**Hand-over after the customer visit: robot vacuum and mop with lidar**

The customer makes home appliances under its own name. It already sells two docks and wants a floor robot to go with them, for flats with mixed carpet and hard floor. Volume is 120,000 a year.

**What it must do**
- Vacuum carpet and hard floor, wet-wipe hard floor, and map rooms with its lidar.
- Clean 150 m² and run 1.5 hours on a charge. Rated power is 40 W, from a 14.4 V battery.
- Reach 3,000 Pa of suction.
- Hold at least 350 ml of dust and 200 ml of water.
- Sweep along skirting boards.

**Where it works**
- Under furniture with 105 mm of clearance.
- Into, and back out of, dead ends 360 mm wide. Soft parts may stick out.
- Over 20 mm door sills, the highest in these homes.
- No more than 3.3 kg dry, so one hand can lift it.

**Behaviour**
- It feels furniture at no more than 5 N and notices when its top wedges.
- It does not drive down stairs, and it stops when picked up.
- Enclosures round the battery and charger meet UL 94 V-0.

**Docks (fixed)**
- Both supply 19 V at 0.7 A.
- The plain base touches two contacts that face down, 108 mm ahead of the body's middle and 72 mm apart.
- The emptying dock touches two contacts at the back, 57 mm above the floor and 71 mm apart. Its nozzle covers an opening 58 mm wide, from 20 to 39 mm above the floor, on the centre line.

**The maker's shop**

It has what small-appliance firms usually have, in house or close by: presses, machining, die casting, plastics and rubber moulding, extrusion, springs, cold heading, welding, die cutting, painting, plating, board assembly, and catalogue motors and sensors.

# The design

**What the floor and the furniture ask**

I budget 2.95 kg dry, or 29 N, and 3.3 kg with water and dust. On carpet I allow a rolling resistance of a fifth of the weight, 5.8 N. The hard cases are the 20 mm sill, a full bin behind the axle, and 1.5 hours from a small battery.

**A round body with the bin behind the axle**

A square-fronted body gives a wider roller. At 320 mm square, though, its corners swing on a radius of 226 mm, so it cannot turn in a 360 mm dead end. A round body can. Mine is 322.6 mm across the bumper's rubbing rib.

The emptying dock works from behind, so dust bin and tank form one drawer at the rear. The wheels stand level with the body's middle at a track of 235 mm, with the roller between them. Battery, boards and caster fill the front. The lidar sits on the deck, where it sees all round but for the four posts of its cage, and brings the height to 95.2 mm.

**Keeping the nose down**

With bin and tank full and the mop off, I estimate the centre of mass 6 mm ahead of the axle. That takes a steel bar of 16 × 16 × 110 mm, 219 g, at x 109. Its moment is 0.219 × 109 = 24 kg mm, and the whole margin is 3.3 × 6 = 20 kg mm. Without the bar the robot would tip back onto its bin. It is dead mass, but the bin cannot move forward. The 6 mm must be confirmed on scales, also with the nose up on a sill.

**Wheels that drop 30 mm**

A wheel on a vertical slide would carry its motor and lead up and down, in guides full of hair. I use a swing arm 60 mm long that is also the gearbox, with the motor on its pivot. At 30 degrees it drops 60 × sin 30° = 30 mm.

- **Spring.** It pulls about 13.5 N at a lever of 27 mm, so 13.5 × 27 / 60 = 6 N at the tyre, or about 7 N with the arm's weight. I estimate the lightest wheel load at 8 N, so the arm rides on its stop. The margin is thin, so the wheel loads have to be measured before release.
- **Drive.** Three stages give 4.14 × 4 × 3.62 = 59.9:1. Carpet needs 2.9 N × 33 mm = 0.10 N m per wheel. The motor gives 5 mN m × 59.9 × 0.86 = 0.26 N m. At 87 rpm the 66 mm wheel runs 0.30 m/s.
- **Teeth.** At a peak of 0.6 N m the last mesh carries 0.6 / 0.01645 = 36 N. With a Lewis factor of 0.3 that is 36 / (4.8 × 0.7 × 0.3) = 36 MPa in the acetal pinion, against a yield of about 65. Stalled at 1.5 A, the motor could give up to 1.5 × 12 / 628 = 0.029 N m, and 90 MPa here, so the controller must cap its current.
- **Axle.** The outer bush reaches into the hub, only 3.5 mm short of the wheel's middle. Half the full weight, 16 N, bends the 5 mm axle to about 5 MPa; a side push of 10 N at the tread adds 27, or 37 at the 4.5 mm seat in the hub.

Cases, lids and wheel covers are glass-filled nylon, which holds the gear centres.

**Roller, side brush and air**

The roller is 38 mm in diameter, with rubber blades and bristle strips. Its frame pivots 48 mm ahead of it, and rises 5.8 mm or sinks 2.5 mm with the floor. At 7.7:1 the motor gives 8 mN m × 7.7 × 0.9 = 0.055 N m. I estimate the need at 0.04, at about 1,150 rpm.

One side brush at the front right reaches 87 mm from its axis, 59 mm past the body. Its gearmotor is rated 0.03 N m, enough for 0.3 N of drag at the tips. The left edge has no brush, so the robot follows walls on its right.

A 47 mm centrifugal wheel at 28,000 rpm has a tip speed of 69 m/s, so ρu² is 5,700 Pa. Reaching 3,000 Pa takes a pressure coefficient of 0.53, which I expect only at low flow. A quieter 16,000 rpm would need an 82 mm wheel. At the blower's height there are about 67 mm between the wheel housing and the lidar's nearest screw boss.

**Water without puddles**

A gravity feed keeps dripping while the robot stands. A small pump with a check valve meters water instead, through a rail with six 0.5 mm jets across the cloth. Two springs of about 1.1 N press the mop plate down. The plate does not lift, so the user pulls it off its magnets before carpet. Whether that suits mixed floors is still to be asked of the customer.

Bin and floor are smoked polycarbonate, welded together along the rim and the tank's wall.

**Feeling furniture**

The bumper is guided by four pegs in kite-shaped slots, so a hit from the side also moves it back onto its two switches. Its springs hold 2.4 N at rest and 3.7 N after 4 mm. At 0.3 m/s the robot carries 0.13 J and the springs take about 0.01 J, so the bumper senses a hit but hardly cushions it. The controller must slow the robot before furniture that the lidar sees.

The lidar's cage floats on four springs and trips a switch within 1.2 mm. Four infrared sensors look down for stairs. A fully dropped wheel presses a switch, and the drive stops if it stays pressed for longer than a sill takes.

**What 120,000 a year asks of the shapes**

Nearly all bodies are injection moulded, with walls mostly 2 to 3 mm and 0.6 degrees of draft. Edges where the mould's halves shut on each other lean 3 degrees. Chassis, shell, battery cover, top cover, panel, keys, bumper and roller frame are ABS V0. Axles and caster stem are cold headed, charging pads stamped, seals and flaps cut from sheet. Most boss roots stay sharp and may crack first in a drop, so they must be rounded.

**Battery, boards and leads**

Four 18650 cells give 14.4 V × 2.6 Ah = 37 Wh. The main board lies flat in the nose, above counterweight and caster, with sockets round its edge. Stalled wheels, roller and brush with the blower draw 3 + 2 + 0.5 + 1.6 = 7.1 A, so plug and fuse are for 10 A. Wheel leads leave at the arm pivots, where they move least. The bin's wires run dry in a groove in its roof, to a sealed contact block that meets spring pins in the bay.

**Order of assembly and service**

1. The chassis takes pads, sensors, caster, brush motor and counterweight.
2. Wheel modules, roller frame, blower and main board drop in from above, roller and guard go in from below. The bin slides in.
3. The shell closes with six screws from below. Lidar, cage, cover, keys and panel follow.
4. Bumper, battery, side brush and mop come last.

The roller comes out by hand once its guard is pulled off. The side brush has one screw, the battery hatch four. The lidar's screws lie under a taped panel that must be peeled off.

**Check against the brief**

- **Width 360 mm:** met, 322.6.
- **Height 105 mm:** met, 95.2, or about 101 with the larger pack.
- **Mass 3.3 kg:** not shown. The budget is 2.95, but about 3.05 with the larger pack, under a tenth below the limit, so the parts have to be weighed.
- **Sill 20 mm:** missed at a slant on the right. Straight on, the belly's front edge at 21 mm slides onto the sill and lifts the nose; that climb is to be tested. At about 30 or 42 degrees the bumper strip's screws come first. On the strip's underside at 21.3 mm their 1.8 mm heads would hang at 19.5 and meet the sill, so they are sunk by 1.1 mm, to 20.6. The strip's tabs, at 20.5, then clear the sill by 0.5 mm, and the chassis' pegs that guide them, at 20.1, by only 0.1 mm; the slanted climb is to be tested too. On the right the side brush and its motor's pod, 9 mm above the floor, still block it, so the controller must square the robot up to each doorway on its map before it crosses. That is to be tested as well.
- **Rated power 40 W:** to be tested. Blower 22, roller 8, lidar 2 and brush 1.5 leave 6.5 W for wheels and boards.
- **1.5 hours:** missed at full power, where 37 / 40 gives 56 minutes. It needs an average of 25 W, to be tested. Full power takes 40 × 1.5 = 60 Wh, so the pack must change to four 5 Ah cells of size 21700, 72 Wh. They add about 0.1 kg and over 3 hours of charging, and stack 2 × 3 = 6 mm higher, which lifts main board and lidar; the larger bay is still to be worked out.
- **150 m²:** to be tested. The 143 mm blades at 0.3 m/s pass over 232 m² in 1.5 hours, before overlaps.
- **3,000 Pa:** to be tested.
- **Dust 350 ml:** met, about 400 with the filter in.
- **Water 200 ml:** met, about 240.
- **Skirting boards:** met on the right side only.
- **Touch 5 N:** to be tested. Springs and switches make 4.2 N before friction.
- **Wedging, stairs, lifting:** sensors fitted, to be tested. Stairs are missed in reverse: all four stair sensors sit in the front half, so reversing toward stairs is unguarded. One more must look down behind each wheel, ahead of the mop plate; its room in the chassis has to be worked out.
- **V-0:** met by material for chassis, shell and battery cover. Openings in deck, skirt and floor would let a flame out past unrated parts, so top cover, panel, keys, bumper with its strip, and roller frame with its guard and gear cover are ABS V0 too. Missed where other parts close such openings, or those in the wall of the bin's bay: wheel covers, roller gear plate, windows, bellows, blower housing, and the bought lidar, brush motor, stair sensors and bay socket. Their V-0 grades have still to be chosen, and tried for the gear centres that they hold and the infrared that they pass.
- **Docks:** met for the places: pads 108 mm ahead and 72 apart, rear contacts 57 up and 71 apart, port 58 wide from 20 to 39. Supply not shown: charging takes up to 16.8 × 0.7 = 11.8 of the 13.3 W, and losses and boards must be fitted into the rest.
- **Cleaning, wiping and mapping:** provided for, to be tested.
- **Volume 120,000 a year:** not shown. The processes suit it, but cycle times, cavities and assembly hours have to be worked out.

The model that follows doesn't have the larger battery bay, the rear stair sensors, the rounded boss roots or the remaining V-0 grades yet. I hold back its release until it has all four and the controller's part, at doorways, before furniture and with stalled wheels, is done too, and the tests and measurements named above are passed.

design.py (build123d, millimetres) builds the pieces and their assembly, and ends with product, the parts list, where each made piece names the folder of its shop programs. Its other words: bodies: what moves as one, the first standing still; joins: how the copies of a body hold; joints: a tree, each at 0 in the pose drawn; stops: copies that meet at the end of a range; couples: gears, screws, belts and cables; followers: pushed along until they touch; rolls: how it runs on the floor; springs: their two ends; cables: drawn only; order: each copy with the way it comes from, and how far; show: about six seconds of the product at work; along: threaded on before the wire is fixed; slings: cloth or cord fast to two bodies; bends: pressed aside as the other moves; limbs: a latch, tab or flap that bends as part of its piece; yearly: how many are made in a year; spec: the ratings, loads, sizes and flows of such a product; drives: what moves each axis; tools: tool points with their payload. Part 1 of 4:

FILE: design.py
import math
from functools import cache

from build123d import *

# x runs forward, y to the left; the origin is on the floor under the middle of the body.

# Moulding and screws
WALL, STOUT, DRAFT, PLAY = 2, 3, 0.6, 0.2  # STOUT: the walls that take knocks
SHUT = 3  # the lean of edges along which the mould's halves shut on each other
GEAR_GATE, GATE_POCKET, GATE_FLAT = 2.4, (1.6, 0.6), 0.4  # room for the vestige of a pin gate, and of an edge gate
COVE = STOUT / 2  # inside corners of walls are rounded with half the wall
LEAD_IN, GLUE, TIGHT = 0.4, 0.1, 0.08  # TIGHT: the interference of a bush or a knurled axle; half of it on a motor's knurled shaft
SMALL, SCREW, LARGE = 2.2, 2.6, 3  # thread-forming screws
PILOT, BOSS, EAR_D = 0.8, 5.6, 7  # pilot holes as a share of the screw; bosses and ears

# Outside
HEIGHT = 95.2
FOOT_R, FOOT_Z, SHOULDER_R, SHOULDER_Z = 159, 17, 157, 70.7  # the side leans in between these
RIM_R, RIM_INNER_R, RIM_Z = 154, 152, 75.5
DECK_LOW, DECK_Z, COVER_Z = 68.7, 70.7, 72.7
COVER_R, CURL_R = 138.5, 143  # the cover's front edge, and where it curls up to the rim
SHELL_END_X, BUMPER_END_X = -19.5, -11.5
PANEL_X, PANEL_HALF, PANEL_BEVEL, PANEL_Z, PANEL_WALL = -11.5, 69, 4.5, 75.8, 3
RECESS_X, RECESS_HALF, RECESS_Z = -17, 74, 71.4
KEY_R, KEY_WIDTH, KEY_ANGLE, KEY_Z, KEY_THICK, KEY_Y = 103.5, 12.5, 14, 75.3, 1.5, 13
KEY_NECK, KEY_GAP, KEY_STOP_Y, KEY_TURN = (2.5, 7.5, 1), 0.3, 23, 4
TURRET_X, TURRET_HALF, TURRET_BORE, TURRET_SLOT = 26.5, 36, 66, (77, 90.2)
CAP_HALF, CAP_BEVEL, CAP_THICK = 33.2, 2.2, 0.6
GRILLE_ANGLE, GRILLE_PITCH, GRILLE_Z, GRILLE_STEP, GRILLE_ROWS, GRILLE_SLOT = 116.3, 3.3, 50.7, 4, 6, (6.2, 1.8)
RESET_ANGLE, RESET_Z, RESET_D = -105.8, 55, 3.4
WINDOW_ANGLES, WINDOW_SIZE, WINDOW_Z, WINDOW_THICK, WINDOW_BEVEL = (0, 63, -63), (80, 21.5), 49.8, 1.8, 1.5
BUMPER_Z, RIB_R, RIB_Z, LIP_R = 23.3, 161.3, 29.5, 143

# Chassis and shell
BELLY_Z, FLOOR_Z, FLOOR_R, TUB_Z, TUB_FRONT_R, TUB_REAR_R = 9, 12, 143, 26, 149.5, 155.4
RAMP_R, RAMP_Z = 125, 21  # the belly rises at the front, and slides onto a threshold of 20
SKIRT_R, GUIDE_X, GUIDE_Z, LEDGE = 146.9, (0.5, 44), 61.5, (-104, 12)  # LEDGE: the end and the width of the two that carry the bin
PILLARS, PILLAR_Z, PILLAR_SEAT = [(x, s * y) for x, y in ((-84, 121), (-8, 138), (93, 47)) for s in (1, -1)], 40, 2.5
COVER_HOOKS, HOOK_WIDTH, HOOK_THICK, HOOK_Z, BARB = ((90, 92), (14, 133.5), (-48, 129)), 8, 1.4, 62, 0.6
DECK_RIBS = (((96, 41), (139, 41)), ((-35, 112), (-35, 141)), ((-35, 138), (-10.5, 138)), ((-5.5, 138), (45, 138)), ((-83, 118.5), (-64, 118.5)))
PANEL_PEGS, PEG_SLOT = ((-58, 0), (124, 36), (124, -36)), (5, 3)  # their slots point at the turret, so the panel stays centred on it however it shrinks
SIDE_RIBS = (((-54, 112), (-54, 133), 30), ((-84, 112), (-84, 117), 38), ((-100, 112), (-100, 125), 50), ((-37, 121), (-53.5, 121), 30), ((-29, 130), (-29, 133.5), 30), ((-20, 130), (-20, 150), 25), ((44.2, 51), (44.2, 84), 48),
             ((-8, 130), (-8, 134), 32), ((42, 130), (42, 145), 25), ((79, 110), (98, 112), 25), ((80, 85), (79, 88), 30), ((50, 112), (50, 117), 30), ((87, 37), (90.5, 43.5), 38))
FLOOR_RIBS = [((a[0], s * a[1]), (b[0], s * b[1]), top) for a, b, top in SIDE_RIBS for s in (1, -1)] + [((-54, y), (-15.5, y), 14.5) for y in (-58, -36)] + [((-54, y), (-37.5, y), 17) for y in (-12, 12)] + [((-54, y), (-20, y), 30) for y in (46, 72)]
FLOOR_RIBS += [((-38, -88), (-38, 88), 17), ((79, 96), (88, 96), 25), ((87, 96), (106, 96), 46), ((-36, 130), (-36, 150), 32), ((-36, 132.5), (-36, 150), 60), ((-19.5, 38), (-19.5, 88), 32), ((100, 51), (100, 110), 25), ((100, 80), (115, 80), 25), ((88, 48), (88, 96), 39), ((-54, -80), (-38, -80), 50)]
BATTERY_X, BATTERY_SIZE, BATTERY_SCREWS = 67, (37, 70, 37), ((92, 20), (92, -20), (45, 24), (45, -24))
HATCH, HATCH_SINK, PLUG_NICHE, BATTERY_PLUG, BATTERY_PITCH, BATTERY_PAD = (41.5, 97, -38.5, 38.5), 1.6, (96, 13), (91, 0), 3.96, (30, 60, 2)
WEIGHT_X, WEIGHT_Z, WEIGHT_SIZE, WEIGHT_SCREW_Y = 109, 31, (16, 110, 16), 27  # it keeps the caster down when tank and bin are full
PADS, PAD_SIZE, PAD_THICK, PAD_BEND, PAD_TAB = ((108, 36), (108, -36)), 16, 0.4, 0.8, (5, 7)
CLIFF_R, CLIFF_PLACES, CLIFF_EAR, CLIFF_Z, CLIFF_SEAT = 137.5, ((14.5, 180), (-14.5, 0), (64, 180), (-64, 0)), 13, 21, 27
EYE_R, EYE_EAR, EYE_SIDES = 140.5, (-1.5, 15), (-1, 1, -1)
SPEAKER_R, SPEAKER_Z, RESET_SEAT, RESET_RIB = 147, 41, 142.4, (10, 40)  # RESET_RIB: its depth and its top
BOARD, MAIN_Z, MAIN_HOLES = 1.6, 53.5, ((93, 30), (93, -30), (124, 26), (124, -26))
MAIN_HOLE, KEY_BOARD_HOLE, NAV_HOLE, MAIN_REST = 3, 2.5, 2.5, (115.5, 74)
SOCKETS = {"lidar": (82, 14.5), "keys": (81, 1), "bin": (82, -15), "roller": (82, -30), "left wheel": (104, 74), "blower": (104, 60), "navigation": (104, 48), "pads": (112, 47),
           "left sensors": (123, 51), "right wheel": (104, -74), "side brush": (104, -62), "speaker": (104, -52), "right sensors": (123, -51), "front sensors": (133, 21)}
MAIN_OUTLINE = ((76, -40), (100, -40), (100, -84), (112, -84), (130, -54), (138, -26), (138, -13), (126, -13), (126, 13), (138, 13), (138, 26), (130, 54), (112, 84), (100, 84), (100, 40), (76, 40))
KEY_BOARD_SIZE, KEY_BOARD_Z, KEY_BOARD_HOLES, TACT_HEIGHT = (35, 70), 66.7, ((-12, 30), (12, 30), (-12, -30), (12, -30)), 5
NAV_AT, NAV_SIZE, NAV_HOLES = (49.5, 63.5, 63.1), (73, 39), ((-33, 16), (33, 16), (-33, -16), (33, -16))

# Bumper guides
BUMP_TRAVEL, STRIP_R, STRIP_SCREW_R, STRIP_ANGLES, TAB_THICK = 4, (154, 160.5), 157.2, (-86, -42, -30, 30, 42, 86), 2.8
STRIP_SINK = (4.6, 1.1)  # the width and depth of the recesses that keep the strip's screw heads above a threshold of 20
SIDE_PEG, FRONT_PEG, PEG_D, BUMP_FLOAT, SLOT_ANGLE = (20, 144), (125, 69), 4, 2.8, 50  # the slots' walls lead a hit on the side backward
BUMP_SPRING_Y, BUMP_SPRING_Z, BUMP_SPRING_X, SPIGOT = 50, 31, (122, 146), (6, 2, 4.6)
BUMP_ANGLE, BUMP_SWITCH = 30, (141.9, -2.3)
SWITCH_PITCH, SWITCH_THICK, SWITCH_HINGE, SWITCH_LIFT, SWITCH_PRESSED = 6.5, 5.8, (-5.4, 5.15), 15, 5.35  # pressed so near its holes, every D2F-FL has tripped

# Wheel modules
WHEEL_D, WHEEL_WIDTH, HUB_D, TREADS = 66, 17, 54, 20
AXLE_Z, ARM_Y, ARM_DROP = WHEEL_D / 2, 90, 30
WHEEL_STAGES = ((0.5, 14, 58), (0.6, 14, 56), (0.7, 13, 47))  # module, pinion, wheel: 59.9 to 1
WHEEL_SHAFTS = [-sum(m * (a + b) / 2 for m, a, b in WHEEL_STAGES[:k]) for k in range(4)]
ARM = -WHEEL_SHAFTS[3]
CASE_DEPTH, CASE_HALF, CASE_NOSE, SLEEVE_D, TRUNNION_D = 16, 20, 16.5, 29, 8
WHEEL_FROM, LID_SCREWS, WHEEL_MOTOR_SCREWS = 19, ((12.4, 0), (-ARM - 15, 15), (-ARM - 15, -15)), ((0, 8.5), (0, -8.5))
EAR_R, EAR_HALF, EAR_THICK, EAR_HOLE, EAR_LEAN = 28, 3.5, 2.6, 2.4, ARM_DROP / 2
WELL = ((-35.5, 89.5), (78, 89.5), (78, 111), (42, 111), (42, 129), (-35.5, 129))
WELL_SCREWS, ROOF_LOW, ROOF_Z, WELL_EAR = ((-29, 135.5), (50, 119), (80, 82.5)), 53.3, 55.1, 2.4
EAR_X = EAR_R * math.sin(math.radians(EAR_LEAN))
WHEEL_SPRING_X, WHEEL_SPRING_Y, WHEEL_SPRING_Z = (-25, ARM + EAR_X - EAR_HOLE / 2), ARM_Y + 1, 60.2  # x: where its hooks bear
DROP_SWITCH, ANCHOR_Z = (ARM - EAR_X - EAR_HALF - SWITCH_PRESSED, 102.5), 62.5

# Caster
CASTER_X, TRAIL, CASTER_D, CASTER_WIDTH, FORK_D, FORK_Z, CASTER_ROOF, STEM_TOP = 122, 7, 18, 14, 38, (17, 23), 27, 48.5
STEM_LIP, STEM_SLIT_Z, CHEEK_Z = STEM_TOP - 2.7, 35, 4.5

# Roller unit
ROLLER_X, ROLLER_Z, ROLLER_LENGTH, ROLLER_Y, TUBE_D, BLADE_LENGTH, ROLLER_TWIST = 14, 19, 147, 6, 20, 143, 25
HOOD_R, HOOD_Y, HOOD_LOW = 22.5, (-71.5, 86.3), 5
FLOAT_X, FLOAT_Y, FLOAT, SAG, FLOAT_SCREW = 62, 42, 7, 3, (66.6, 47.4)
ROLLER_STAGES = ((0.7, 16, 42), (0.7, 13, 38))  # 7.7 to 1
ROLLER_SHAFTS = [sum(m * (a + b) / 2 for m, a, b in ROLLER_STAGES[k:]) for k in range(3)]
TRAIN_ANGLE, ROLLER_SCREWS, ROLLER_COVER_DEPTH = 157, ((24.8, 0), (6, 24.8), (-35, 32.5)), 13
GUARD_HOOK_Y, GUARD_BARB_Z, REST_Y, LIP_SIZE, SKID_Y, ROLLER_SWING = 58, ROLLER_Z + 0.4, 33, (5, 140, 2), 47, 12
DUCT_X, DUCT_HALF, DUCT_Z, INLET_Z, DUCT_BEAD, CUFF, BELLOWS_WALL = -18, 21.5, (21, 39.4), (30, 48), (1.5, 0.7), 7, 1.2
INLET_SEAT_X, INLET_FLANGE, INLET_SEAL, INLET_SEAL_HOLE = -49.2, 2, (55, 29, 6), (44, 19)

# Side brush
BRUSH_AT, BRUSH_Z = (94, -94), 5.9
TUFTS = (((-0.5, -35.5), (-17, -85.5)), ((-4.6, -14.5), (-26, -48.5)))  # root and tip of the long and the short tuft
BRUSH_MOTOR, BRUSH_EARS, BRUSH_SEAT = (6, 24), ((17.6, 8.5), (-7, 36), (15, 39)), 23

# Lidar
HEAD_D, HEAD_Z, LENS_ANGLES = 60, (74.5, 90.3), (-108, -165)
TRAY_Z, BEARING_Z, BELT_Z, CAGE_Z, CAGE_FLANGE = 62, 65, 66.8, 69.2, 1.8
BASE_Z, CAGE_TRAVEL, CAGE_SWITCH_X, CAGE_SLEEVE = TRAY_Z + 2, 1.2, -40, 3.8
LIDAR_EARS, LIDAR_MOTOR_Y, PULLEYS, BELT_D = ((38, 18), (38, -18), (-38, 18), (-38, -18)), -47, (48, 9), 1.5

# Blower
BLOWER_AT, VOLUTE_Z, BLOWER_WALL, SNOUT_END, SNOUT_LOW, PLENUM_Z = (-18.75, 58), (48.5, 58), 1.5, 58, 32, 67
VOLUTE_REAR, SNOUT_X, PLENUM_HALF, MOUTH_HALF, IMPELLER_D, IMPELLER_Z, VANES, EYE_D = -33.5, -20, 20, 24, 47, (50.5, 51.7, 56.3), 9, 22
MOUNT_SIZE, MOUNT_SQUEEZED, BLOWER_REST, SEAL_SIZE, SEAL_HOLE, SEAL_DROP, SEAL_LAND = (10, 3.8, 2.4), 2, (-21, 58, 34), (54, 15, 5), (44, 7), 1, 5
BLOWER_EARS, BLOWER_MOTOR_EARS, BLOWER_MOTOR_SEAT = ((-27, -27.5), (-47, 63.5)), ((0, 16), (0, -16)), 42

# Bin, tank and mop
BIN_X, BIN_HALF, BIN_Z, BIN_TRAVEL = -55.5, 109.6, (20, 68), 110
BIN_CORNER = 2  # its edges clear the rounded corners of its bay
BIN_GROOVES, CONTACT_ANGLE, CONTACT_Z, CONTACT_SIZE, CONTACT_R = (65, 58, 50, 47, 25), 167, 57, (24, 6, 1), 158.4
PORT_HALF, PORT_TOP, PORT_X, LATCH_HALF, LATCH_POCKET = 29, 39, -146, 14, (44, 62)
LATCH_X, BOLT, BOLT_TOP, LATCH_TRAVEL, LATCH_PLAY, CATCH_LEAD = -138, (6, 14), 70.4, 2.5, 0.15, 0.35  # the tip stands back by CATCH_LEAD, so it clicks in
LATCH_FLOOR, LATCH_FORK, BUTTON_Z, LATCH_SCREW_Z, POCKET_X = 36, 45.5, (46.8, 48.4), 55, -140.5
CONTACT_WIRE_Y, RECEIVER_AT, WIRE_WAY, WIRE_DEPTH = 28, (24, 50), ((-149.1, -27), (-136, -45), (-96, -45), (-62, -45)), 1.5
PORT_LEAN, WELD, TONGUE = 3.6, 0.3, 1.5  # the bin is drawn before its weld, which melts the ridge on the tongue and sinks it by WELD
TANK_Y, LID_WALL, FILTER_Z, FILTER_HOLE, FILTER_SWING = -34, 1.6, 58, (-116, -63, -24, 82), 3
LID_HINGE, LID_OPEN, LID_SIDES, LID_PIN_D, CLASP_X, CLASP_Z, CLASP_TURN = (-120.6, 63.5), 105, (-30, 88), 4, (-54.8, -53.6), 55.7, 6.5
BAFFLES = ((-112, -64, -96, -94), (-123, -121, -87, -56))  # water and air pass their ends
FILL_AT, FILL_D, SCOOP_X, PUMP_AT, PUMP_HEIGHT, BIN_PLUG, PLUG_HALF = (-85, -75), 16, -107, (-108, -50), 36, (-48, 64), 8.5
NOZZLE_AT, RAIL_SIZE, RAIL_Z, JET_Y, JET_D = (-77, -50), (9, 189), (9.3, 12.4), range(-90, 91, 36), 0.5
MOP_PEGS, MOP_X, MAGNET_SIZE, MOP_SEAT, MOP_PEG, MOP_FLOAT = ((-100, 82), (-100, -82)), -57.5, (8, 3), 20.5, (4, 8.8, 1.2), (-2, 1.5)
TOWER_D, TOWER_FLOOR, TAPE_SIZE, TAPES = 11, (7.8, 9.3), (12, 120, 1), ((-65.5, 61), (-65.5, -61), (-130, 0))
MOP_R, MOP_HALF, MOP_Z, CLOTH_MARGIN, CLOTH = 157, 129.5, (3, 5.5, 7.2), 2, 3
MOP_RIM_Z, MOP_NOTCHES = 15.2, ((144.5, 14, 12.5), (154, 16.5, MOP_Z[2]), (161.8, 7, MOP_Z[2]), (166, 6, 10))  # the notches' angle, width and floor


# Sketches
def outline(*steps):
    """A face through points; a pair of points is an arc through the first to the second."""
    edges, at = [], steps[0]
    for step in (*steps[1:], steps[0]):
        arc = isinstance(step[0], (tuple, Vector))
        end = step[1] if arc else step
        if (Vector(end) - Vector(at)).length > 1e-6:
            edges.append(Edge.make_three_point_arc(at, *step) if arc else Edge.make_line(at, end))
        at = end
    face = Face(Wire(edges))
    return face if face.normal_at().Z > 0 else -face


def rect(x0, x1, y0, y1, r=0):
    face = outline((x0, y0), (x1, y0), (x1, y1), (x0, y1))
    return face.fillet_2d(r, face.vertices()) if r else face


def centred(size, r=2):
    return rect(-size[0] / 2, size[0] / 2, -size[1] / 2, size[1] / 2, r)


def disc(x, y, d):
    return Face(Wire.make_circle(d / 2, Plane((x, y, 0))))


def polar(r, angle, about=(0, 0)):
    return (about[0] + r * math.cos(math.radians(angle)), about[1] + r * math.sin(math.radians(angle)))


def hull(*circles):
    """The outline of a band round circles (x, y, r) that follow each other anticlockwise."""
    leaves = [math.degrees(math.atan2(b[1] - a[1], b[0] - a[0]) - math.acos((a[2] - b[2]) / math.dist(a[:2], b[:2]))) for a, b in zip(circles, (*circles[1:], circles[0]))]
    steps = []
    for k, circle in enumerate(circles):
        start, sweep = leaves[k - 1], (leaves[k] - leaves[k - 1]) % 360
        steps += [polar(circle[2], start, circle), (polar(circle[2], start + sweep / 2, circle), polar(circle[2], start + sweep, circle))]
    return outline(*steps)


def oval(x, y, length, width):
    return hull((x - (length - width) / 2, y, width / 2), (x + (length - width) / 2, y, width / 2))


def merged(first, *others):
    return first.fuse(*others).faces()[0]


def grown(face, by):
    return Face(face.outer_wire().offset_2d(by, kind=Kind.INTERSECTION))


def squircle(half):
    """The turret's outline: a circle, 4% fuller across its diagonals."""
    corner = 0.72 * TURRET_HALF + half - TURRET_HALF
    centre = 0.226 * TURRET_HALF
    back = (2 * centre**2 - (half - corner) ** 2) / (2 * (half - corner - centre))
    join = math.degrees(math.atan2(centre, centre + back))
    steps = [polar(half + back, -join, (-back, 0))]
    for turn in range(0, 360, 90):
        pivot = polar(centre * math.sqrt(2), turn + 45)
        steps += [(polar(half, turn), polar(corner, turn + join, pivot)), (polar(corner, turn + 45, pivot), polar(corner, turn + 90 - join, pivot))]
    return outline(*steps)


def teeth(module, count, shift, phase):
    """Involute teeth of 20 degrees, one of them centred on phase."""
    pitch, pressure = module * count / 2, math.radians(20)
    base, tip, root = pitch * math.cos(pressure), pitch + module * (1 + shift), pitch - module * (1.25 - shift)
    involute = lambda angle: math.tan(angle) - angle
    half = lambda r: math.degrees((math.pi / 2 + 2 * shift * math.tan(pressure) - 0.09) / count + involute(pressure) - involute(math.acos(min(base / r, 1))))
    low = max(base, root)
    middle = (low + tip) / 2
    steps = []
    for k in range(count):
        at = phase + 360 * k / count
        on = lambda r, side: polar(r, at + side * half(r))
        steps += [on(root, -1), on(low, -1), (on(middle, -1), on(tip, -1)), on(tip, 1), (on(middle, 1), on(low, 1)), on(root, 1)]
    return outline(*steps)


# Features
INSIDE, OUTSIDE = -1, 1


def prism(face, z0, z1, draft=DRAFT):
    """The sketch extruded from z0 to z1, narrowing on the way by the draft."""
    solid = Solid.extrude(Pos(0, 0, z0) * face, (0, 0, z1 - z0))
    sides = [side for side in solid.faces() if abs(side.normal_at().Z) < 0.5]
    return solid.draft(sides, Plane((0, 0, z0), z_dir=(0, 0, z1 - z0)), draft) if draft else solid


def block(x0, x1, y0, y1, z0, z1, r=0, draft=DRAFT):
    return prism(rect(x0, x1, y0, y1, r), z0, z1, draft)


def slab(x0, x1, y0, y1, z0, z1, r=0):
    return block(x0, x1, y0, y1, z0, z1, r, 0)


def taper(length, draft=DRAFT):
    return abs(length) * math.tan(math.radians(draft))


def post(x, y, d, z0, z1, draft=DRAFT):
    foot = Plane((x, y, z0), x_dir=(1, 0, 0), z_dir=(0, 0, z1 - z0))
    return Solid.make_cone(d / 2, d / 2 - taper(z1 - z0, draft), abs(z1 - z0), foot) if draft else Solid.make_cylinder(d / 2, abs(z1 - z0), foot)


def rod(x, y, d, z0, z1):
    return post(x, y, d, z0, z1, 0)


def boss(x, y, root, top, d=BOSS):
    return post(x, y, d, top, root, -DRAFT)


def bore(x, y, d, mouth, end, draft=DRAFT):
    """A seat with a lead-in at its mouth."""
    neck = mouth + math.copysign(LEAD_IN, end - mouth)
    return Pos(x, y) * turned((0, mouth), (d / 2 + LEAD_IN, mouth), (d / 2, neck), (d / 2 - taper(end - neck, draft), end), (0, end))


def bush_seat(x, y, d, mouth, end):
    """A drafted seat whose far end is a short straight land."""
    land = end - math.copysign(2, end - mouth)
    return bore(x, y, d - TIGHT + 2 * taper(abs(land - mouth) - LEAD_IN), mouth, land).fuse(rod(x, y, d - TIGHT, land, end))


def flatted(d, z0, z1):
    """A motor's shaft where it has its flat, or the hole that fits it."""
    return common(rod(0, 0, d, z0, z1), behind(0.375 * d))


def pilot(x, y, mouth, end, screw=SCREW):
    return post(x, y, PILOT * screw, mouth, end)


def turned(*profile, angles=(0, 360)):
    """The profile (r, z) revolved about z."""
    return Solid.revolve(Rot(0, 0, angles[0]) * (Plane.XZ * outline(*profile)), angles[1] - angles[0], Axis.Z)


def across(face, y0, y1):
    """A sketch (x, z) extruded along y."""
    return Plane.XZ * prism(face, -y0, -y1, 0)


def flared(x0, x1, at, width, height, z, r, flare, draft=0):
    """An opening along x that is so wide at x = at, and whose ends flare outward."""
    size = lambda x: [side + 2 * (x - at) * math.tan(math.radians(angle)) for side, angle in ((width, flare), (height, draft))]
    return Solid.make_loft([Plane.YZ.offset(x) * (Pos(0, z) * centred(size(x), r)).outer_wire() for x in (x0, x1)], ruled=True)


def common(first, second):
    return first.intersect(second).solids()[0]


def both(*solids):
    """The features and their mirror images on the other side of the robot."""
    return [*solids, *(solid.mirror(Plane.XZ) for solid in solids)]


def join(*solids):
    add(list(solids))


def cut(*solids):
    add(list(solids), mode=Mode.SUBTRACT)


def corners(solid, way=INSIDE):
    """The edges at which two faces of the solid meet in an inside corner, or in an outside one."""
    faces = {}
    for face in solid.faces():
        for edge in face.edges():
            faces.setdefault(edge, []).append((face.normal_at(edge @ 0.5), edge % 0.5))
    return ShapeList(edge for edge, sides in faces.items() if len(sides) == 2 and way * sides[0][0].cross(sides[1][0]).dot(sides[0][1]) > 0.5)


def level(edges, z):
    """Those of the edges that lie flat at the height z."""
    return ShapeList(edge for edge in edges if all(abs((edge @ t).Z - z) < 0.01 for t in (0, 0.5, 1)))


def eased(solid, r, mouth):
    """The solid with all its edges rounded but those at the height mouth."""
    edges = corners(solid, OUTSIDE)
    return solid.fillet(r, edges - level(edges, mouth))


def footed(solid, r, z, way=1):
    """The solid with a fillet round its foot, where it stands on a floor at the height z, or hangs from it (way -1)."""
    floor = slab(-200, 200, -200, 200, z, z - 20 * way)
    standing = floor.fuse(solid).solid()
    return standing.fillet(r, level(corners(standing), z)).cut(floor).solid()


def side_r(z):
    return FOOT_R + (SHOULDER_R - FOOT_R) * (z - FOOT_Z) / (SHOULDER_Z - FOOT_Z)


RESET_X, RESET_Y = polar(side_r(RESET_Z), RESET_ANGLE)


def side_cone(inset, z0=FOOT_Z, z1=SHOULDER_Z):
    """All that lies further in than inset from the robot's side."""
    return turned((0, z0), (side_r(z0) - inset, z0), (side_r(z1) - inset, z1), (0, z1))


def behind(x):
    return slab(-200, x, -200, 200, -10, 110)


def ahead(x):
    return slab(x, 200, -200, 200, -10, 110)


def radial(angle, r=0, z=0):
    return Rot(0, 0, angle) * Pos(r, 0, z)


def offset_points(origin, points):
    return [(origin[0] + x, origin[1] + y) for x, y in points]


# Body
CLIFFS = [radial(angle, CLIFF_R) * Rot(0, 0, turn) for angle, turn in CLIFF_PLACES]
CLIFF_SCREWS = [tuple((place * Pos(0, CLIFF_EAR)).position)[:2] for place in CLIFFS]
EYES = [radial(angle, EYE_R, WINDOW_Z) * Rot(90 - 90 * side, 0, 0) for angle, side in zip(WINDOW_ANGLES, EYE_SIDES)]
EYE_SCREWS, EYE_SEAT = [tuple((place * Pos(*EYE_EAR)).position)[:2] for place in EYES], WINDOW_Z - WALL / 2
BUMP_SEAT, WEIGHT_SCREWS = radial(BUMP_ANGLE) * Pos(*BUMP_SWITCH), [(WEIGHT_X, s * WEIGHT_SCREW_Y) for s in (1, -1)]
BRUSH_SCREWS, BLOWER_SCREWS, LIDAR_SCREWS = offset_points(BRUSH_AT, BRUSH_EARS), offset_points(BLOWER_AT, BLOWER_EARS), offset_points((TURRET_X, 0), LIDAR_EARS)
KEY_BOARD_SCREWS, NAV_SCREWS = offset_points((KEY_R, 0), KEY_BOARD_HOLES), offset_points(NAV_AT, NAV_HOLES)
KEY_X, BAY_X, BAY_Y, BATTERY_TOP = math.sqrt(KEY_R**2 - KEY_Y**2), BIN_X + 0.4, BIN_HALF + 0.3, FLOOR_Z + BATTERY_SIZE[2] + 0.75 * BATTERY_PAD[2]
FLOAT_SEAT, BLOWER_SEAT = ROLLER_Z + 2.2, VOLUTE_Z[1] - MOUNT_SQUEEZED


def tub(inset=0):
    """The chassis' dish: wider behind the bumper's ends than inside the bumper."""
    low = FLOOR_Z if inset else BELLY_Z

    def dish(r, lean):
        solid = turned((0, low), (FLOOR_R - inset / 3, low), (r - inset - lean, FOOT_Z + inset * 0.7), (r - inset, TUB_Z), (0, TUB_Z))
        return eased(solid, COVE, TUB_Z) if inset == STOUT else solid

    rear = common(dish(TUB_REAR_R, taper(TUB_Z - FOOT_Z, SHUT)), block(-200, SHELL_END_X - WALL - 0.5 - inset, -200, 200, TUB_Z, 0))
    return dish(TUB_FRONT_R, 0.1).fuse(rear)


def tab_pockets(grow, top):
    """The pockets in the belly in which the bumper's tabs slide."""
    return both(block(SIDE_PEG[0] - 10 - grow, SIDE_PEG[0] + 10.5 + grow, SIDE_PEG[1] - 11.3 - grow, 170, BELLY_Z, top),
                block(FRONT_PEG[0] - 9 - grow, 170, FRONT_PEG[1] - 10.3 - grow, FRONT_PEG[1] + 10.3 + grow, BELLY_Z, top))


def under_spigots(top):
    """The windows under the spigots of the bumper's springs; their three free sides lean by SHUT."""
    x, y, half = BUMP_SPRING_X[0], BUMP_SPRING_Y, SPIGOT[1] / 2 + 0.3
    blade = block(x - 2, x + SPIGOT[0] + 0.3, y - half, y + half, BUMP_SPRING_Z, BELLY_Z, draft=-SHUT)
    return both(common(blade, block(x, x + 20, y - 10, y + 10, top, BELLY_Z, draft=-DRAFT)))


def ramp(lift=0):
    """All that lies under the front of the belly, or under the face so far above it."""
    z = lambda r: BELLY_Z + (r - RAMP_R) * (RAMP_Z - BELLY_Z) / (TUB_FRONT_R - 0.1 - RAMP_R) + lift
    return common(turned((110, z(110)), (160, z(110)), (160, z(160))), block(SHELL_END_X - BELLY_Z - 1.3 * lift, 250, -250, 250, 0, TUB_Z + 10, draft=45))


def brush_pod(grow):
    return Pos(*BRUSH_AT) * hull((0, 0, 11.3 + grow), (*BRUSH_MOTOR, 12.5 + grow))


def cliff_windows():
    return [place * block(-2.7, 2.7, -6.2, 6.2, CLIFF_Z, BELLY_Z, 1, -DRAFT) for place in CLIFFS]


def stem_seat():
    """The hole for the caster's stem; its lip slopes both ways, so that the caster snaps in and pulls out."""
    return Pos(CASTER_X, 0) * turned((0, CASTER_ROOF), (2.6, CASTER_ROOF), (2.24, CASTER_ROOF + LEAD_IN), (2.06, STEM_LIP - 1.1), (1.65, STEM_LIP - 0.2), (1.65, STEM_LIP + 0.2),
                                     (2.1, STEM_LIP + 0.65), (2.1, STEM_TOP), (0, STEM_TOP))


def stem_slit():
    """It parts the stem's seat into two fingers."""
    return block(CASTER_X - 6, CASTER_X + 6, -0.45, 0.45, STEM_SLIT_Z, STEM_TOP, draft=-SHUT)


def bay_room():
    """The bin's bay, rounded in its corners and along its ledges."""
    room = block(-200, BAY_X, -BAY_Y, BAY_Y, FLOOR_Z, DECK_Z, draft=-DRAFT)
    return room.fillet(COVE, front_corners(room) + level(room.edges(), FLOOR_Z).filter_by(Axis.X))


def roller_opening(top):
    """The opening in the floor for the roller frame, its gears and the guard's skids."""
    return [slab(ROLLER_X - 28.5, ROLLER_X + 27.5, -87, 87, 0, top), slab(ROLLER_X - 36, ROLLER_X, -87, HOOD_Y[0] + 2.5, 0, top), *both(slab(ROLLER_X, ROLLER_X + 34, SKID_Y - 2.7, SKID_Y + 2.7, 0, FLOOR_Z))]


def pivot_seats():
    """The bores, half in the chassis and half in the wheel cover, in which a wheel arm swings."""
    return [across(disc(ARM, AXLE_Z, SLEEVE_D + 2 * PLAY), ARM_Y - 6.5, ARM_Y + 1), across(disc(ARM, AXLE_Z, TRUNNION_D + 1.5 * PLAY), WELL[2][1] - 1, WELL[2][1] + STOUT + 0.5)]


def well_room():
    well = outline(*WELL)
    return prism(well.fillet_2d(WALL / 2, well.vertices()), AXLE_Z, 0)


def well_wall():
    """The outside of a wheel's housing, thinner at its two sides."""
    return (grown(outline(*WELL), STOUT) & rect(-60, 100, WELL[0][1] - WALL, WELL[4][1] + WALL)).faces()[0]


def switch_pins(x, y, z):
    return [post(x, y + s * SWITCH_PITCH / 2, 1.96, z, z + SWITCH_THICK - 0.5) for s in (1, -1)]


def rib(start, end, root, edge):
    """A rib from start to end, one wall thick at its edge."""
    way = math.degrees(math.atan2(end[1] - start[1], end[0] - start[0]))
    return Pos(*start) * Rot(0, 0, way) * block(0, math.dist(start, end), -WALL / 2, WALL / 2, edge, root, draft=-DRAFT)


def tab_slot():
    """The slot for a charging pad's tab; a chamfer clears the inside of its bend."""
    inner, half = PAD_SIZE / 2 - PAD_THICK, PAD_TAB[0] / 2 + 0.3
    return across(outline((inner - 0.6, BELLY_Z), (inner + 1.2, BELLY_Z), (inner + 1.2, FLOOR_Z), (inner, FLOOR_Z), (inner, BELLY_Z + 0.6)), -half, half)


def make_chassis():
    half_x, half_y = BATTERY_SIZE[0] / 2 + 0.8, BATTERY_SIZE[1] / 2 + 1.2
    spring_x, spring_y, spigot_low = BUMP_SPRING_X[0], BUMP_SPRING_Y, BUMP_SPRING_Z - SPIGOT[2] / 2
    tip, high = spring_x + SPIGOT[0], spigot_low + SPIGOT[2]
    spigot = outline((spring_x - 1, spigot_low), (tip - 1.5, spigot_low), (tip, spigot_low + 0.8), (tip, high - 0.8), (tip - 1.5, high), (spring_x - 1, high))
    with BuildPart() as chassis:
        join(tub())
        cut(tub(STOUT))
        # Bin bay
        wall = lambda solid: footed(solid, COVE, FLOOR_Z)
        bay = [wall(block(BAY_X - 3, BAY_X + 2.8, -BAY_Y - 1, BAY_Y + 1, FLOOR_Z, 66)), *both(wall(block(-125, BAY_X + 2.8, BAY_Y, BAY_Y + 3.8, FLOOR_Z, DECK_LOW)))]
        room = tub(WALL / 2).fuse(turned((0, TUB_Z), (TUB_REAR_R - 2.2, TUB_Z), (RIM_INNER_R, DECK_LOW), (0, DECK_LOW)))
        join(*[common(part, room) for part in bay], *both(common(tub(), slab(-125, BAY_X, BAY_Y - WALL, BAY_Y + 1, FLOOR_Z, FLOOR_Z + WALL))))
        cut(bay_room(), slab(-200, LEDGE[0], -BAY_Y, BAY_Y, 0, FLOOR_Z), slab(-200, BAY_X, LEDGE[1] - BAY_Y, BAY_Y - LEDGE[1], 0, FLOOR_Z))
        notch = lambda y0, y1, z: block(BAY_X - 2, INLET_SEAT_X + 3, y0, y1, z, DECK_Z, draft=-DRAFT)
        # The wall steps forward for the bellows' flange and the inlet's seal
        join(common(wall(block(BAY_X + 1, INLET_SEAT_X + 2.3, -DUCT_HALF - 10, DUCT_HALF + 10, FLOOR_Z, INLET_Z[1] + 6.5)), ahead(BAY_X + 1)))
        cut(eased(block(BAY_X - 4, INLET_SEAT_X - 0.3, -DUCT_HALF - 7, DUCT_HALF + 7, FLOOR_Z, DECK_Z, draft=-DRAFT), WALL / 2, DECK_Z))
        cut(notch(-DUCT_HALF - 3.3, DUCT_HALF + 3.3, INLET_Z[0] - 3.4), notch(DUCT_HALF, BLOWER_AT[1] + SEAL_SIZE[0] / 2 + 1, INLET_Z[1] + 5),
            notch(BIN_PLUG[0] - PLUG_HALF - 1, BIN_PLUG[0] + PLUG_HALF + 1, BIN_PLUG[1] - 3))
        # Wheel wells, battery bay, caster well and the bumper's pockets
        housing = rect(BATTERY_X - half_x - STOUT, BATTERY_X + half_x + STOUT, -half_y - STOUT, half_y + STOUT, 4) + rect(BATTERY_X, PLUG_NICHE[0] + 3.5, -PLUG_NICHE[1] - 2.5, PLUG_NICHE[1] + 2.5, 3)
        housing = prism(housing.faces()[0], FLOOR_Z, BATTERY_TOP + WALL)
        join(*both(wall(prism(well_wall(), AXLE_Z, FLOOR_Z, -DRAFT))), housing.fillet(COVE, corners(housing)),
             slab(HATCH[0], HATCH[1] + 1.5, HATCH[2] - 1.5, HATCH[3] + 1.5, FLOOR_Z, FLOOR_Z + WALL),
             wall(eased(post(CASTER_X, 0, FORK_D + 2.4 + 2 * STOUT, FLOOR_Z, CASTER_ROOF + STOUT), COVE, FLOOR_Z)), boss(CASTER_X, 0, CASTER_ROOF, STEM_LIP + 1.2, 7.2),
             *[common(box, tub(WALL / 2)) for box in tab_pockets(WALL, TUB_Z)])
        # Bosses
        pillars = [post(x, y, 11, PILLAR_Z, FLOOR_Z + 0.5 * (x < -50), -DRAFT) for x, y in PILLARS]
        seats = [(p, CLIFF_SEAT) for p in CLIFF_SCREWS] + [(p, BRUSH_SEAT) for p in BRUSH_SCREWS] + [(p, BLOWER_SEAT) for p in BLOWER_SCREWS] + [(p, MAIN_Z) for p in MAIN_HOLES]
        seats += [(p, EYE_SEAT) for p in EYE_SCREWS] + [(p, WEIGHT_Z) for p in WEIGHT_SCREWS]
        seats += [((x, s * y), z) for (x, y), z in [*((p, AXLE_Z) for p in WELL_SCREWS), (FLOAT_SCREW, FLOAT_SEAT)] for s in (1, -1)]
        join(*[common(pillar, room) for pillar in pillars], *[common(boss(x, y, FLOOR_Z - 0.5, z), room) for (x, y), z in seats],
             *[boss(x, y, FLOOR_Z, FLOOR_Z + 9) for x, y in BATTERY_SCREWS], *both(boss(*MAIN_REST, FLOOR_Z, MAIN_Z, 3.4)), boss(*BLOWER_REST[:2], FLOOR_Z - 0.5, BLOWER_REST[2], MOUNT_SIZE[0]))
        # Bosses that stand close to a wall are joined to it over their width
        web = lambda x, y, dx, dy, top: prism(hull((x, y, BOSS / 2 - 0.6), (x + dx, y + dy, BOSS / 2 - 0.6)), top, FLOOR_Z - 0.5, -DRAFT)
        join(*both(web(*MAIN_HOLES[0], -4.6, 0, BATTERY_TOP + 1), web(*MAIN_HOLES[2], -0.3, -3.5, CASTER_ROOF + WALL), web(*CLIFF_SCREWS[0], -2, -3, CLIFF_SEAT - 0.5),
                   web(*EYE_SCREWS[1], -4.5, -2.5, AXLE_Z - 0.5)),
             web(*BLOWER_SCREWS[0], -2.5, -0.8, INLET_Z[1] + 6))
        # A fence beside each eye's boss keeps the eye from turning
        join(*[common(radial(angle, EYE_R) * block(EYE_EAR[0] - 3.9, EYE_EAR[0] - 2.4, side * (EYE_EAR[1] - 0.3) - 2, side * (EYE_EAR[1] - 0.3) + 2, EYE_SEAT + WALL, FLOOR_Z, draft=-DRAFT), room) for angle, side in zip(WINDOW_ANGLES, EYE_SIDES)])
        # Saddles and rest of the roller frame, seats of the bumper springs, switch pins, holders of speaker and reset switch
        join(*both(block(FLOAT_X - 4.2, FLOAT_SCREW[0], FLOAT_Y + 2.3, FLOAT_Y + 5.7, FLOOR_Z, FLOAT_SEAT),
                   block(spring_x - 2.6, spring_x + 0.2, spring_y - 4.5, spring_y + 4.5, FLOOR_Z, BUMP_SPRING_Z + 4), across(spigot, spring_y - SPIGOT[1] / 2, spring_y + SPIGOT[1] / 2),
                   *[BUMP_SEAT * pin for pin in switch_pins(0, 0, TUB_Z)]),
             block(DUCT_X - 0.5, DUCT_X + 2.4, REST_Y - 3, REST_Y + 3, FLOOR_Z, ROLLER_Z - (FLOAT_X - DUCT_X) * math.sin(math.radians(SAG))),
             *[common(holder, room) for holder in (radial(-GRILLE_ANGLE) * block(SPEAKER_R - 2.2, SPEAKER_R + taper(SPEAKER_Z - FLOOR_Z), -8, 8, FLOOR_Z, SPEAKER_Z + 8),
                                                   radial(-GRILLE_ANGLE) * block(SPEAKER_R - 1, SPEAKER_R + 5, -0.9, 0.9, FLOOR_Z, SPEAKER_Z - 14.1),
                                                   block(RESET_X - 4.5, RESET_X + 4.5, -RESET_SEAT - taper(RESET_Z - FLOOR_Z), 2.2 - RESET_SEAT, FLOOR_Z, RESET_Z + 4))])
        guide = turned((SKIRT_R - 6.6, FLOOR_Z - 0.5), (SKIRT_R - 3, FLOOR_Z - 0.5), (SKIRT_R - 3.7, GUIDE_Z), (SKIRT_R - 5.9, GUIDE_Z), angles=(45, 100))  # it locates the shell
        join(*both(common(guide, block(*GUIDE_X, 100, 160, FLOOR_Z - 1, GUIDE_Z + 1))))
        # The counterweight lies on ribs that brace its bosses both ways; one more backs the holder of the reset switch
        braces = [(*MAIN_HOLES[::2], WEIGHT_Z), (*MAIN_HOLES[1::2], WEIGHT_Z), (*WEIGHT_SCREWS, WEIGHT_Z),
                  ((RESET_X, WALL / 2 - RESET_SEAT), (RESET_X, RESET_RIB[0] - RESET_SEAT), RESET_RIB[1])]
        join(*[common(footed(rib(*ends, FLOOR_Z, top), WALL / 2, FLOOR_Z), room) for *ends, top in FLOOR_RIBS + braces])
        # The ramp, with seats for the cliff sensors and a pod for the side brush's gearmotor
        join(common(ramp(3.4), tub(WALL / 2)), *[place * block(-4.6, 4.6, -8.6, 8.6, CLIFF_Z, FLOOR_Z + 1, 1, -DRAFT) for place in CLIFFS])
        cut(ramp())
        join(common(prism(brush_pod(3), RAMP_Z + 1, BELLY_Z), ramp(3)), post(*BRUSH_SCREWS[0], BOSS + 0.6, RAMP_Z - 1.5, FLOOR_Z + 1))
        cut(prism(brush_pod(0.5), FLOOR_Z, TUB_Z, -DRAFT))
        niche = rect(BATTERY_X + half_x - 1, PLUG_NICHE[0], -PLUG_NICHE[1], PLUG_NICHE[1])
        cut(*both(well_room(), *pivot_seats()), *tab_pockets(0, BUMPER_Z + 0.3),
            eased(block(BATTERY_X - half_x, BATTERY_X + half_x, -half_y, half_y, BELLY_Z, BATTERY_TOP, 2), WALL / 2, BELLY_Z), slab(*HATCH, 0, FLOOR_Z),
            prism(niche.fillet_2d(COVE, niche.vertices().group_by(Axis.X)[-1]), BELLY_Z, BATTERY_TOP + WALL), *under_spigots(spigot_low),
            eased(post(CASTER_X, 0, FORK_D + 2.4, BELLY_Z, CASTER_ROOF), COVE, BELLY_Z), stem_seat(), stem_slit(),
            *roller_opening(FLOOR_Z + COVE))
        join(*both(*[post(x, y, PEG_D, BUMPER_Z + 0.3, BUMPER_Z - TAB_THICK - 0.4, 0) for x, y in (SIDE_PEG, FRONT_PEG)]))
        # Holes
        cut(*[pilot(x, y, z, z - (8.2 if z == FLOAT_SEAT else 7.5)) for (x, y), z in seats], *[pilot(x, y, FLOOR_Z, FLOOR_Z + 7.4) for x, y in BATTERY_SCREWS],
            *[hole for x, y in PILLARS for hole in (post(x, y, 6.8, 0, PILLAR_Z - PILLAR_SEAT, 0.55), rod(x, y, LARGE + 0.3, 30, PILLAR_Z))],
            *both(across(outline((FLOAT_X - 2.1, 30), (FLOAT_X - 2.1, ROLLER_Z), ((FLOAT_X, ROLLER_Z - 2.1), (FLOAT_X + 2.1, ROLLER_Z)), (FLOAT_X + 2.1, 30)), FLOAT_Y + 1, FLOAT_Y + 8)),
            *cliff_windows(), rod(*BRUSH_AT, 11, 0, FLOOR_Z), post(*BLOWER_REST[:2], MOUNT_SIZE[0] - 2 * WALL, BLOWER_REST[2], FLOOR_Z),
            *[Pos(x, y) * Rot(0, 0, turn) * tab_slot() for x, y in PADS for turn in (0, 180)])
    return chassis.part


def make_battery_cover():
    with BuildPart() as cover:
        join(prism(grown(rect(*HATCH, 1), -PLAY), BELLY_Z, FLOOR_Z, 0))
        cut(*[hole for x, y in BATTERY_SCREWS for hole in (rod(x, y, SCREW + 0.3, 0, FLOOR_Z), prism(oval(x + math.copysign(4, x - BATTERY_X), y, BOSS + 8, BOSS), 0, BELLY_Z + HATCH_SINK, 0))])
        cut(slab(BATTERY_X - 12, BATTERY_X + 12, -25, 25, 0, BELLY_Z + 0.3, 2))  # recess for the rating label
    return cover.part


def make_battery_pad():
    with BuildPart() as pad:
        join(prism(centred(BATTERY_PAD), 0, BATTERY_PAD[2], 0))
    return pad.part


def make_counterweight():
    with BuildPart() as weight:
        join(prism(centred(WEIGHT_SIZE, 0), 0, WEIGHT_SIZE[2], 0))
        cut(*[rod(0, s * WEIGHT_SCREW_Y, 3, 0, WEIGHT_SIZE[2]) for s in (1, -1)])
    return weight.part


def tray(grow=0):
    """The outline of the lidar's tray in the upper shell."""
    x, y = LIDAR_EARS[0]
    return Pos(TURRET_X, 0) * merged(disc(0, 0, 2 * (38.5 + grow)), rect(-x - 6 - grow, x + 6 + grow, -y - 6 - grow, y + 6 + grow, 5 + grow), hull((0, 0, 15 + grow), (0, LIDAR_MOTOR_Y, 15 + grow)))


def grille():
    """Staggered slots through the right wall, drawn sideways."""
    slots = []
    for row in range(GRILLE_ROWS):
        count, z = 7 + row % 2, GRILLE_Z - row * GRILLE_STEP
        for k in range(count):
            angle = GRILLE_ANGLE + (k - (count - 1) / 2) * GRILLE_PITCH
            x, y = polar(side_r(z), -angle)
            slots.append(across(oval(x, z, GRILLE_SLOT[0] * math.sin(math.radians(angle)), GRILLE_SLOT[1]), y - 4, y + 6))
    return slots


def peg_slot(x, y):
    """The slot for a peg of the U panel, with a lead-in."""
    slot = oval(0, 0, *PEG_SLOT)
    return Location((x, y), math.degrees(math.atan2(y, x - TURRET_X))) * prism(slot, DECK_Z - STOUT, DECK_Z, 0).fuse(prism(slot, DECK_Z - LEAD_IN, DECK_Z, -45))


def skirt_gaps():
    """The gaps in the skirt for the bumper's springs, for its switches, which the skirt holds down, and for the sensors; each widens downward."""
    gap = lambda x0, x1, y, half, top: block(x0, x1, y - half, y + half, top, FOOT_Z, draft=-SHUT)
    return [*both(gap(110, 160, BUMP_SPRING_Y, 6.1, BUMP_SPRING_Z + 5), BUMP_SEAT * gap(-4.5, 15, 0, 7.2, TUB_Z + SWITCH_THICK + 0.1)),
            *[radial(angle) * gap(132, 160, 0, 11.3, DECK_LOW - 4) for angle in WINDOW_ANGLES]]


def bay_mouth():
    return block(-200, -90, -BAY_Y - 1, BAY_Y + 1, 0, BIN_Z[1] + 0.5)


def tub_room():
    """The room for the chassis' dish, under the skirt."""
    return post(0, 0, 2 * TUB_FRONT_R + 0.6, TUB_Z, 0, -SHUT)

def make_upper_shell():
    inner = lambda z: side_r(z) - STOUT
    lean, apex = taper(DECK_LOW - TUB_Z), 71.4
    with BuildPart() as shell:
        # Rear wall and rim; deck and the skirt behind the bumper
        rear = turned((0, DECK_LOW), (CURL_R + 0.5, DECK_LOW), (RIM_INNER_R + 0.6, apex), (inner(69.6), 69.6), (inner(FOOT_Z), FOOT_Z), (FOOT_R, FOOT_Z), (SHOULDER_R, SHOULDER_Z),
                      (RIM_R, RIM_Z), (RIM_INNER_R, RIM_Z), (RIM_INNER_R, 73.2), (CURL_R, DECK_Z), (0, DECK_Z))
        rear = rear.fillet(COVE, level(rear.edges(), apex))
        front = turned((0, TUB_Z), (SKIRT_R + lean, TUB_Z), (SKIRT_R, DECK_Z), (0, DECK_Z))
        front = front.cut(eased(post(0, 0, 2 * (SKIRT_R - STOUT + lean), TUB_Z, DECK_Z - STOUT), COVE, TUB_Z), rod(0, 0, 2 * CURL_R - 2, TUB_Z, DECK_LOW))
        edge = block(-200, SHELL_END_X, -200, 200, FOOT_Z, 80)
        ends = common(side_cone(1, FOOT_Z, SHOULDER_Z), ahead(-40)).fuse(rod(0, 0, 2 * RIM_R - 1, 60, 72.6)).cut(post(0, 0, 2 * (SKIRT_R - 0.5), DECK_LOW + 1, 80, -60), post(0, 0, 2 * (SKIRT_R - 1), DECK_LOW + 1, 0, -DRAFT), tub_room())
        ends = ends.intersect(edge.cut(block(-200, SHELL_END_X - WALL, -200, 200, FOOT_Z, 80)))
        join(common(rear, edge), front.cut(block(-200, SHELL_END_X - 1, -200, 200, FOOT_Z, 80)), *ends.solids())
        # Mouth of the bin bay; gaps in the skirt
        cut(bay_mouth(), *skirt_gaps())
        # The deck is thinner over bin, blower and wheels; lidar tray, bosses and catches
        reliefs = [slab(-200, INLET_SEAT_X + 1, -BAY_Y - 4, BAY_Y + 4, 60, 80), slab(-60, BLOWER_AT[0] + PLENUM_HALF + 1, BLOWER_AT[1] - MOUTH_HALF - 1, BLOWER_AT[1] + MOUTH_HALF + 1, 60, 80), *both(slab(-10, 10, ARM_Y + 13, WELL[4][1] + 3, 60, 80))]
        join(rod(0, 0, 2 * CURL_R, DECK_Z - STOUT, DECK_LOW).cut(*reliefs))
        join(prism(tray(WALL), DECK_LOW, TRAY_Z - WALL))
        cut(eased(prism(tray(), DECK_Z, TRAY_Z), WALL / 2, DECK_Z))
        join(*[boss(x, y, DECK_Z + 0.25 * (x < -50), PILLAR_Z, 6.6) for x, y in PILLARS], *[boss(x, y, TRAY_Z - WALL, TRAY_Z - 8.5) for x, y in LIDAR_SCREWS],
             *[boss(x, y, DECK_LOW, NAV_AT[2], 4.8) for x, y in NAV_SCREWS], *[part for x, y in KEY_BOARD_SCREWS for part in (rod(x, y, 4.8, DECK_LOW, KEY_BOARD_Z), rod(x, y, 4.8, DECK_Z, 73.3))],
             *both(boss(DROP_SWITCH[0] + 2, DROP_SWITCH[1], DECK_LOW, ROOF_Z + SWITCH_THICK + 0.1, 3)),
             *both(*[block(x - HOOK_WIDTH / 2, x + HOOK_WIDTH / 2, y + 0.1, y + 2, DECK_LOW, HOOK_Z + 0.1) for x, y in COVER_HOOKS]),
             boss(ROLLER_X, REST_Y, TRAY_Z - WALL, ROLLER_Z + HOOD_R + (FLOAT_X - ROLLER_X) * math.sin(math.radians(FLOAT)), 4))
        join(*[rib((a[0], s * a[1]), (b[0], s * b[1]), DECK_LOW + 0.5, DECK_LOW - 6) for a, b in DECK_RIBS for s in (1, -1)])
        # A rib backs the top of the bellows' flange; two rails keep the bin from tipping out of its catch
        join(block(INLET_SEAT_X + 0.15, INLET_SEAT_X + 2, -DUCT_HALF - 2.5, DUCT_HALF + 2.5, INLET_Z[1] + 3.8, DECK_LOW, draft=-DRAFT),
             *both(slab(LEDGE[0], BIN_X - 1.5, BIN_HALF - 12, BIN_HALF - 9, BIN_Z[1] + PLAY, DECK_LOW + 0.1)))
        cut(*[hole for x, y in PILLARS for hole in (pilot(x, y, PILLAR_Z, PILLAR_Z + 11, LARGE), post(x, y, 3.8, DECK_Z + 3, PILLAR_Z + 13))],
            *[pilot(x, y, TRAY_Z, TRAY_Z - 7.3) for x, y in LIDAR_SCREWS],
            *[pilot(x, y, NAV_AT[2], DECK_LOW + 0.3, SMALL) for x, y in NAV_SCREWS], *[pilot(x, y, KEY_BOARD_Z, 72.2, SMALL) for x, y in KEY_BOARD_SCREWS],
            *both(*[slab(x - HOOK_WIDTH / 2 - 0.4, x + HOOK_WIDTH / 2 + 0.4, y - HOOK_THICK - 1.2, y + 0.1, DECK_Z - STOUT, DECK_Z) for x, y in COVER_HOOKS]),
            rod(TURRET_X, 0, 58, 55, TRAY_Z), rod(TURRET_X, LIDAR_MOTOR_Y, 26, 55, TRAY_Z), bore(KEY_R, 0, 3, DECK_Z, DECK_Z - STOUT, 0), *[peg_slot(x, y) for x, y in PANEL_PEGS],
            *both(slab(KEY_X - 5.5, KEY_X + 5.5, KEY_Y - 6, KEY_Y + 8, DECK_Z - STOUT, DECK_Z, 1)), slab(KEY_R - 25, KEY_R - 8, -9, 9, DECK_Z - STOUT, DECK_Z, 1),
            slab(LATCH_X - BOLT[0] / 2 - LATCH_PLAY, LATCH_X + BOLT[0] / 2 + 1.5, -BOLT[1] / 2 - 1, BOLT[1] / 2 + 1, DECK_LOW, DECK_Z + 1))
        cut(*both(*grille()), across(disc(RESET_X, RESET_Z, RESET_D), RESET_Y - 3, RESET_Y + 6))
    return shell.part


def u_shape(x, half):
    return outline((170, -half), (170, half), (x, half), ((x - half, 0), (x, -half)))


def make_top_cover():
    edge_r, notch_r = RIM_INNER_R - PLAY, 9
    notch = (SHELL_END_X + notch_r, math.sqrt((COVER_R + notch_r) ** 2 - (SHELL_END_X + notch_r) ** 2))
    way = math.degrees(math.atan2(notch[1], notch[0]))
    gap = outline(polar(COVER_R, way), ((COVER_R, 0), polar(COVER_R, -way)), (polar(notch_r, 135, (notch[0], -notch[1])), (SHELL_END_X, -notch[1])), (SHELL_END_X, -170), (170, -170), (170, 170),
                  (SHELL_END_X, 170), (SHELL_END_X, notch[1]), (polar(notch_r, -135, notch), polar(COVER_R, way)))
    with BuildPart() as cover:
        join(turned((0, DECK_Z), (CURL_R - 0.3, DECK_Z), (edge_r, 73.3), (edge_r, RIM_Z), ((147, 73.5), (CURL_R - 2, COVER_Z)), (0, COVER_Z)))
        cut(slab(-160, GATE_FLAT - edge_r, -20, 20, DECK_Z, RIM_Z + 1))  # a flat keeps the gate's vestige off the shell's rim
        cut(prism(gap, DECK_Z - 1, RIM_Z + 1, 0), prism(u_shape(PANEL_X, PANEL_HALF + PLAY), DECK_Z - 1, RIM_Z, 0),
            Solid.make_loft([Pos(0, 0, z) * u_shape(x, half).outer_wire() for x, half, z in ((PANEL_X, PANEL_HALF + PLAY, RECESS_Z), (RECESS_X, RECESS_HALF, COVER_Z))], ruled=True))
        # Snap hooks
        hook = outline((-HOOK_THICK, DECK_Z), (0, DECK_Z), (0, HOOK_Z), (BARB + 0.1, HOOK_Z), (BARB + 0.1, HOOK_Z - 0.5), (-0.4, HOOK_Z - 2.8), (0.15 - HOOK_THICK, HOOK_Z - 2.8))
        hook = common(Plane.YZ * prism(hook, -HOOK_WIDTH, HOOK_WIDTH, 0), block(-HOOK_WIDTH / 2, HOOK_WIDTH / 2, -5, 5, DECK_Z, HOOK_Z - 4))
        join(*both(*[Pos(x, y) * hook for x, y in COVER_HOOKS]))
    return cover.part


def key_shape(grow=0):
    inner, outer = KEY_R - KEY_WIDTH / 2, KEY_R + KEY_WIDTH / 2
    face = outline(polar(inner, -KEY_ANGLE), polar(outer, -KEY_ANGLE), ((outer, 0), polar(outer, KEY_ANGLE)), polar(inner, KEY_ANGLE), ((inner, 0), polar(inner, -KEY_ANGLE)))
    face = face.fillet_2d(2, face.vertices())
    return grown(face, grow) if grow else face


def make_u_panel():
    under = PANEL_Z - PANEL_WALL
    plateau = lambda half, r, top, knee: common(prism(u_shape(PANEL_X, half), DECK_Z + GLUE, knee, 0).fuse(prism(u_shape(PANEL_X, half), knee, top, 45)), post(0, 0, 2 * r, DECK_Z, PANEL_Z + 1, 2))
    with BuildPart() as panel:
        join(plateau(PANEL_HALF, COVER_R, PANEL_Z, PANEL_Z - PANEL_BEVEL))
        cut(plateau(PANEL_HALF - 4, COVER_R - STOUT, under, PANEL_Z - PANEL_BEVEL + 0.2))
        join(*[part for x, y in PANEL_PEGS for part in (boss(x, y, under, DECK_Z + GLUE, 4.2), rod(x, y, PEG_SLOT[1] - PLAY, DECK_Z + GLUE, DECK_LOW + 0.2))])
        cut(*[rod(x, y, 6.4, under, under + 1) for x, y in (*LIDAR_SCREWS, *KEY_BOARD_SCREWS)])
        cut(Pos(TURRET_X, 0) * prism(squircle(TURRET_HALF + PLAY), under - 1, PANEL_Z + 1, 0), prism(key_shape(0.3), under - 1, PANEL_Z, 0), prism(key_shape(1.3), PANEL_Z, PANEL_Z - 1, 45))
    return panel.part


def make_key_bar():
    under = KEY_Z - KEY_THICK
    with BuildPart() as bar:
        join(prism(key_shape(), under, KEY_Z, 0))
        # Each half bends at its neck and presses its switch; a stop under its end spares both
        start, end, neck = KEY_NECK
        cut(*both(slab(KEY_R - KEY_WIDTH, KEY_R + KEY_WIDTH, start, end, under, KEY_Z - neck)))
        join(*both(rod(math.sqrt(KEY_R**2 - KEY_STOP_Y**2), KEY_STOP_Y, 2.2, under, DECK_Z + 1.6)))
        join(boss(KEY_R, 0, under, DECK_Z, 4.4), block(KEY_R - 5.5, KEY_R + 5.5, -0.7, 0.7, under, DECK_Z), rod(KEY_R, 0, 3 - GLUE, DECK_Z, DECK_LOW - 0.8), *both(rod(KEY_X, KEY_Y, 3, under, KEY_BOARD_Z + TACT_HEIGHT + KEY_GAP)))
    return bar.part
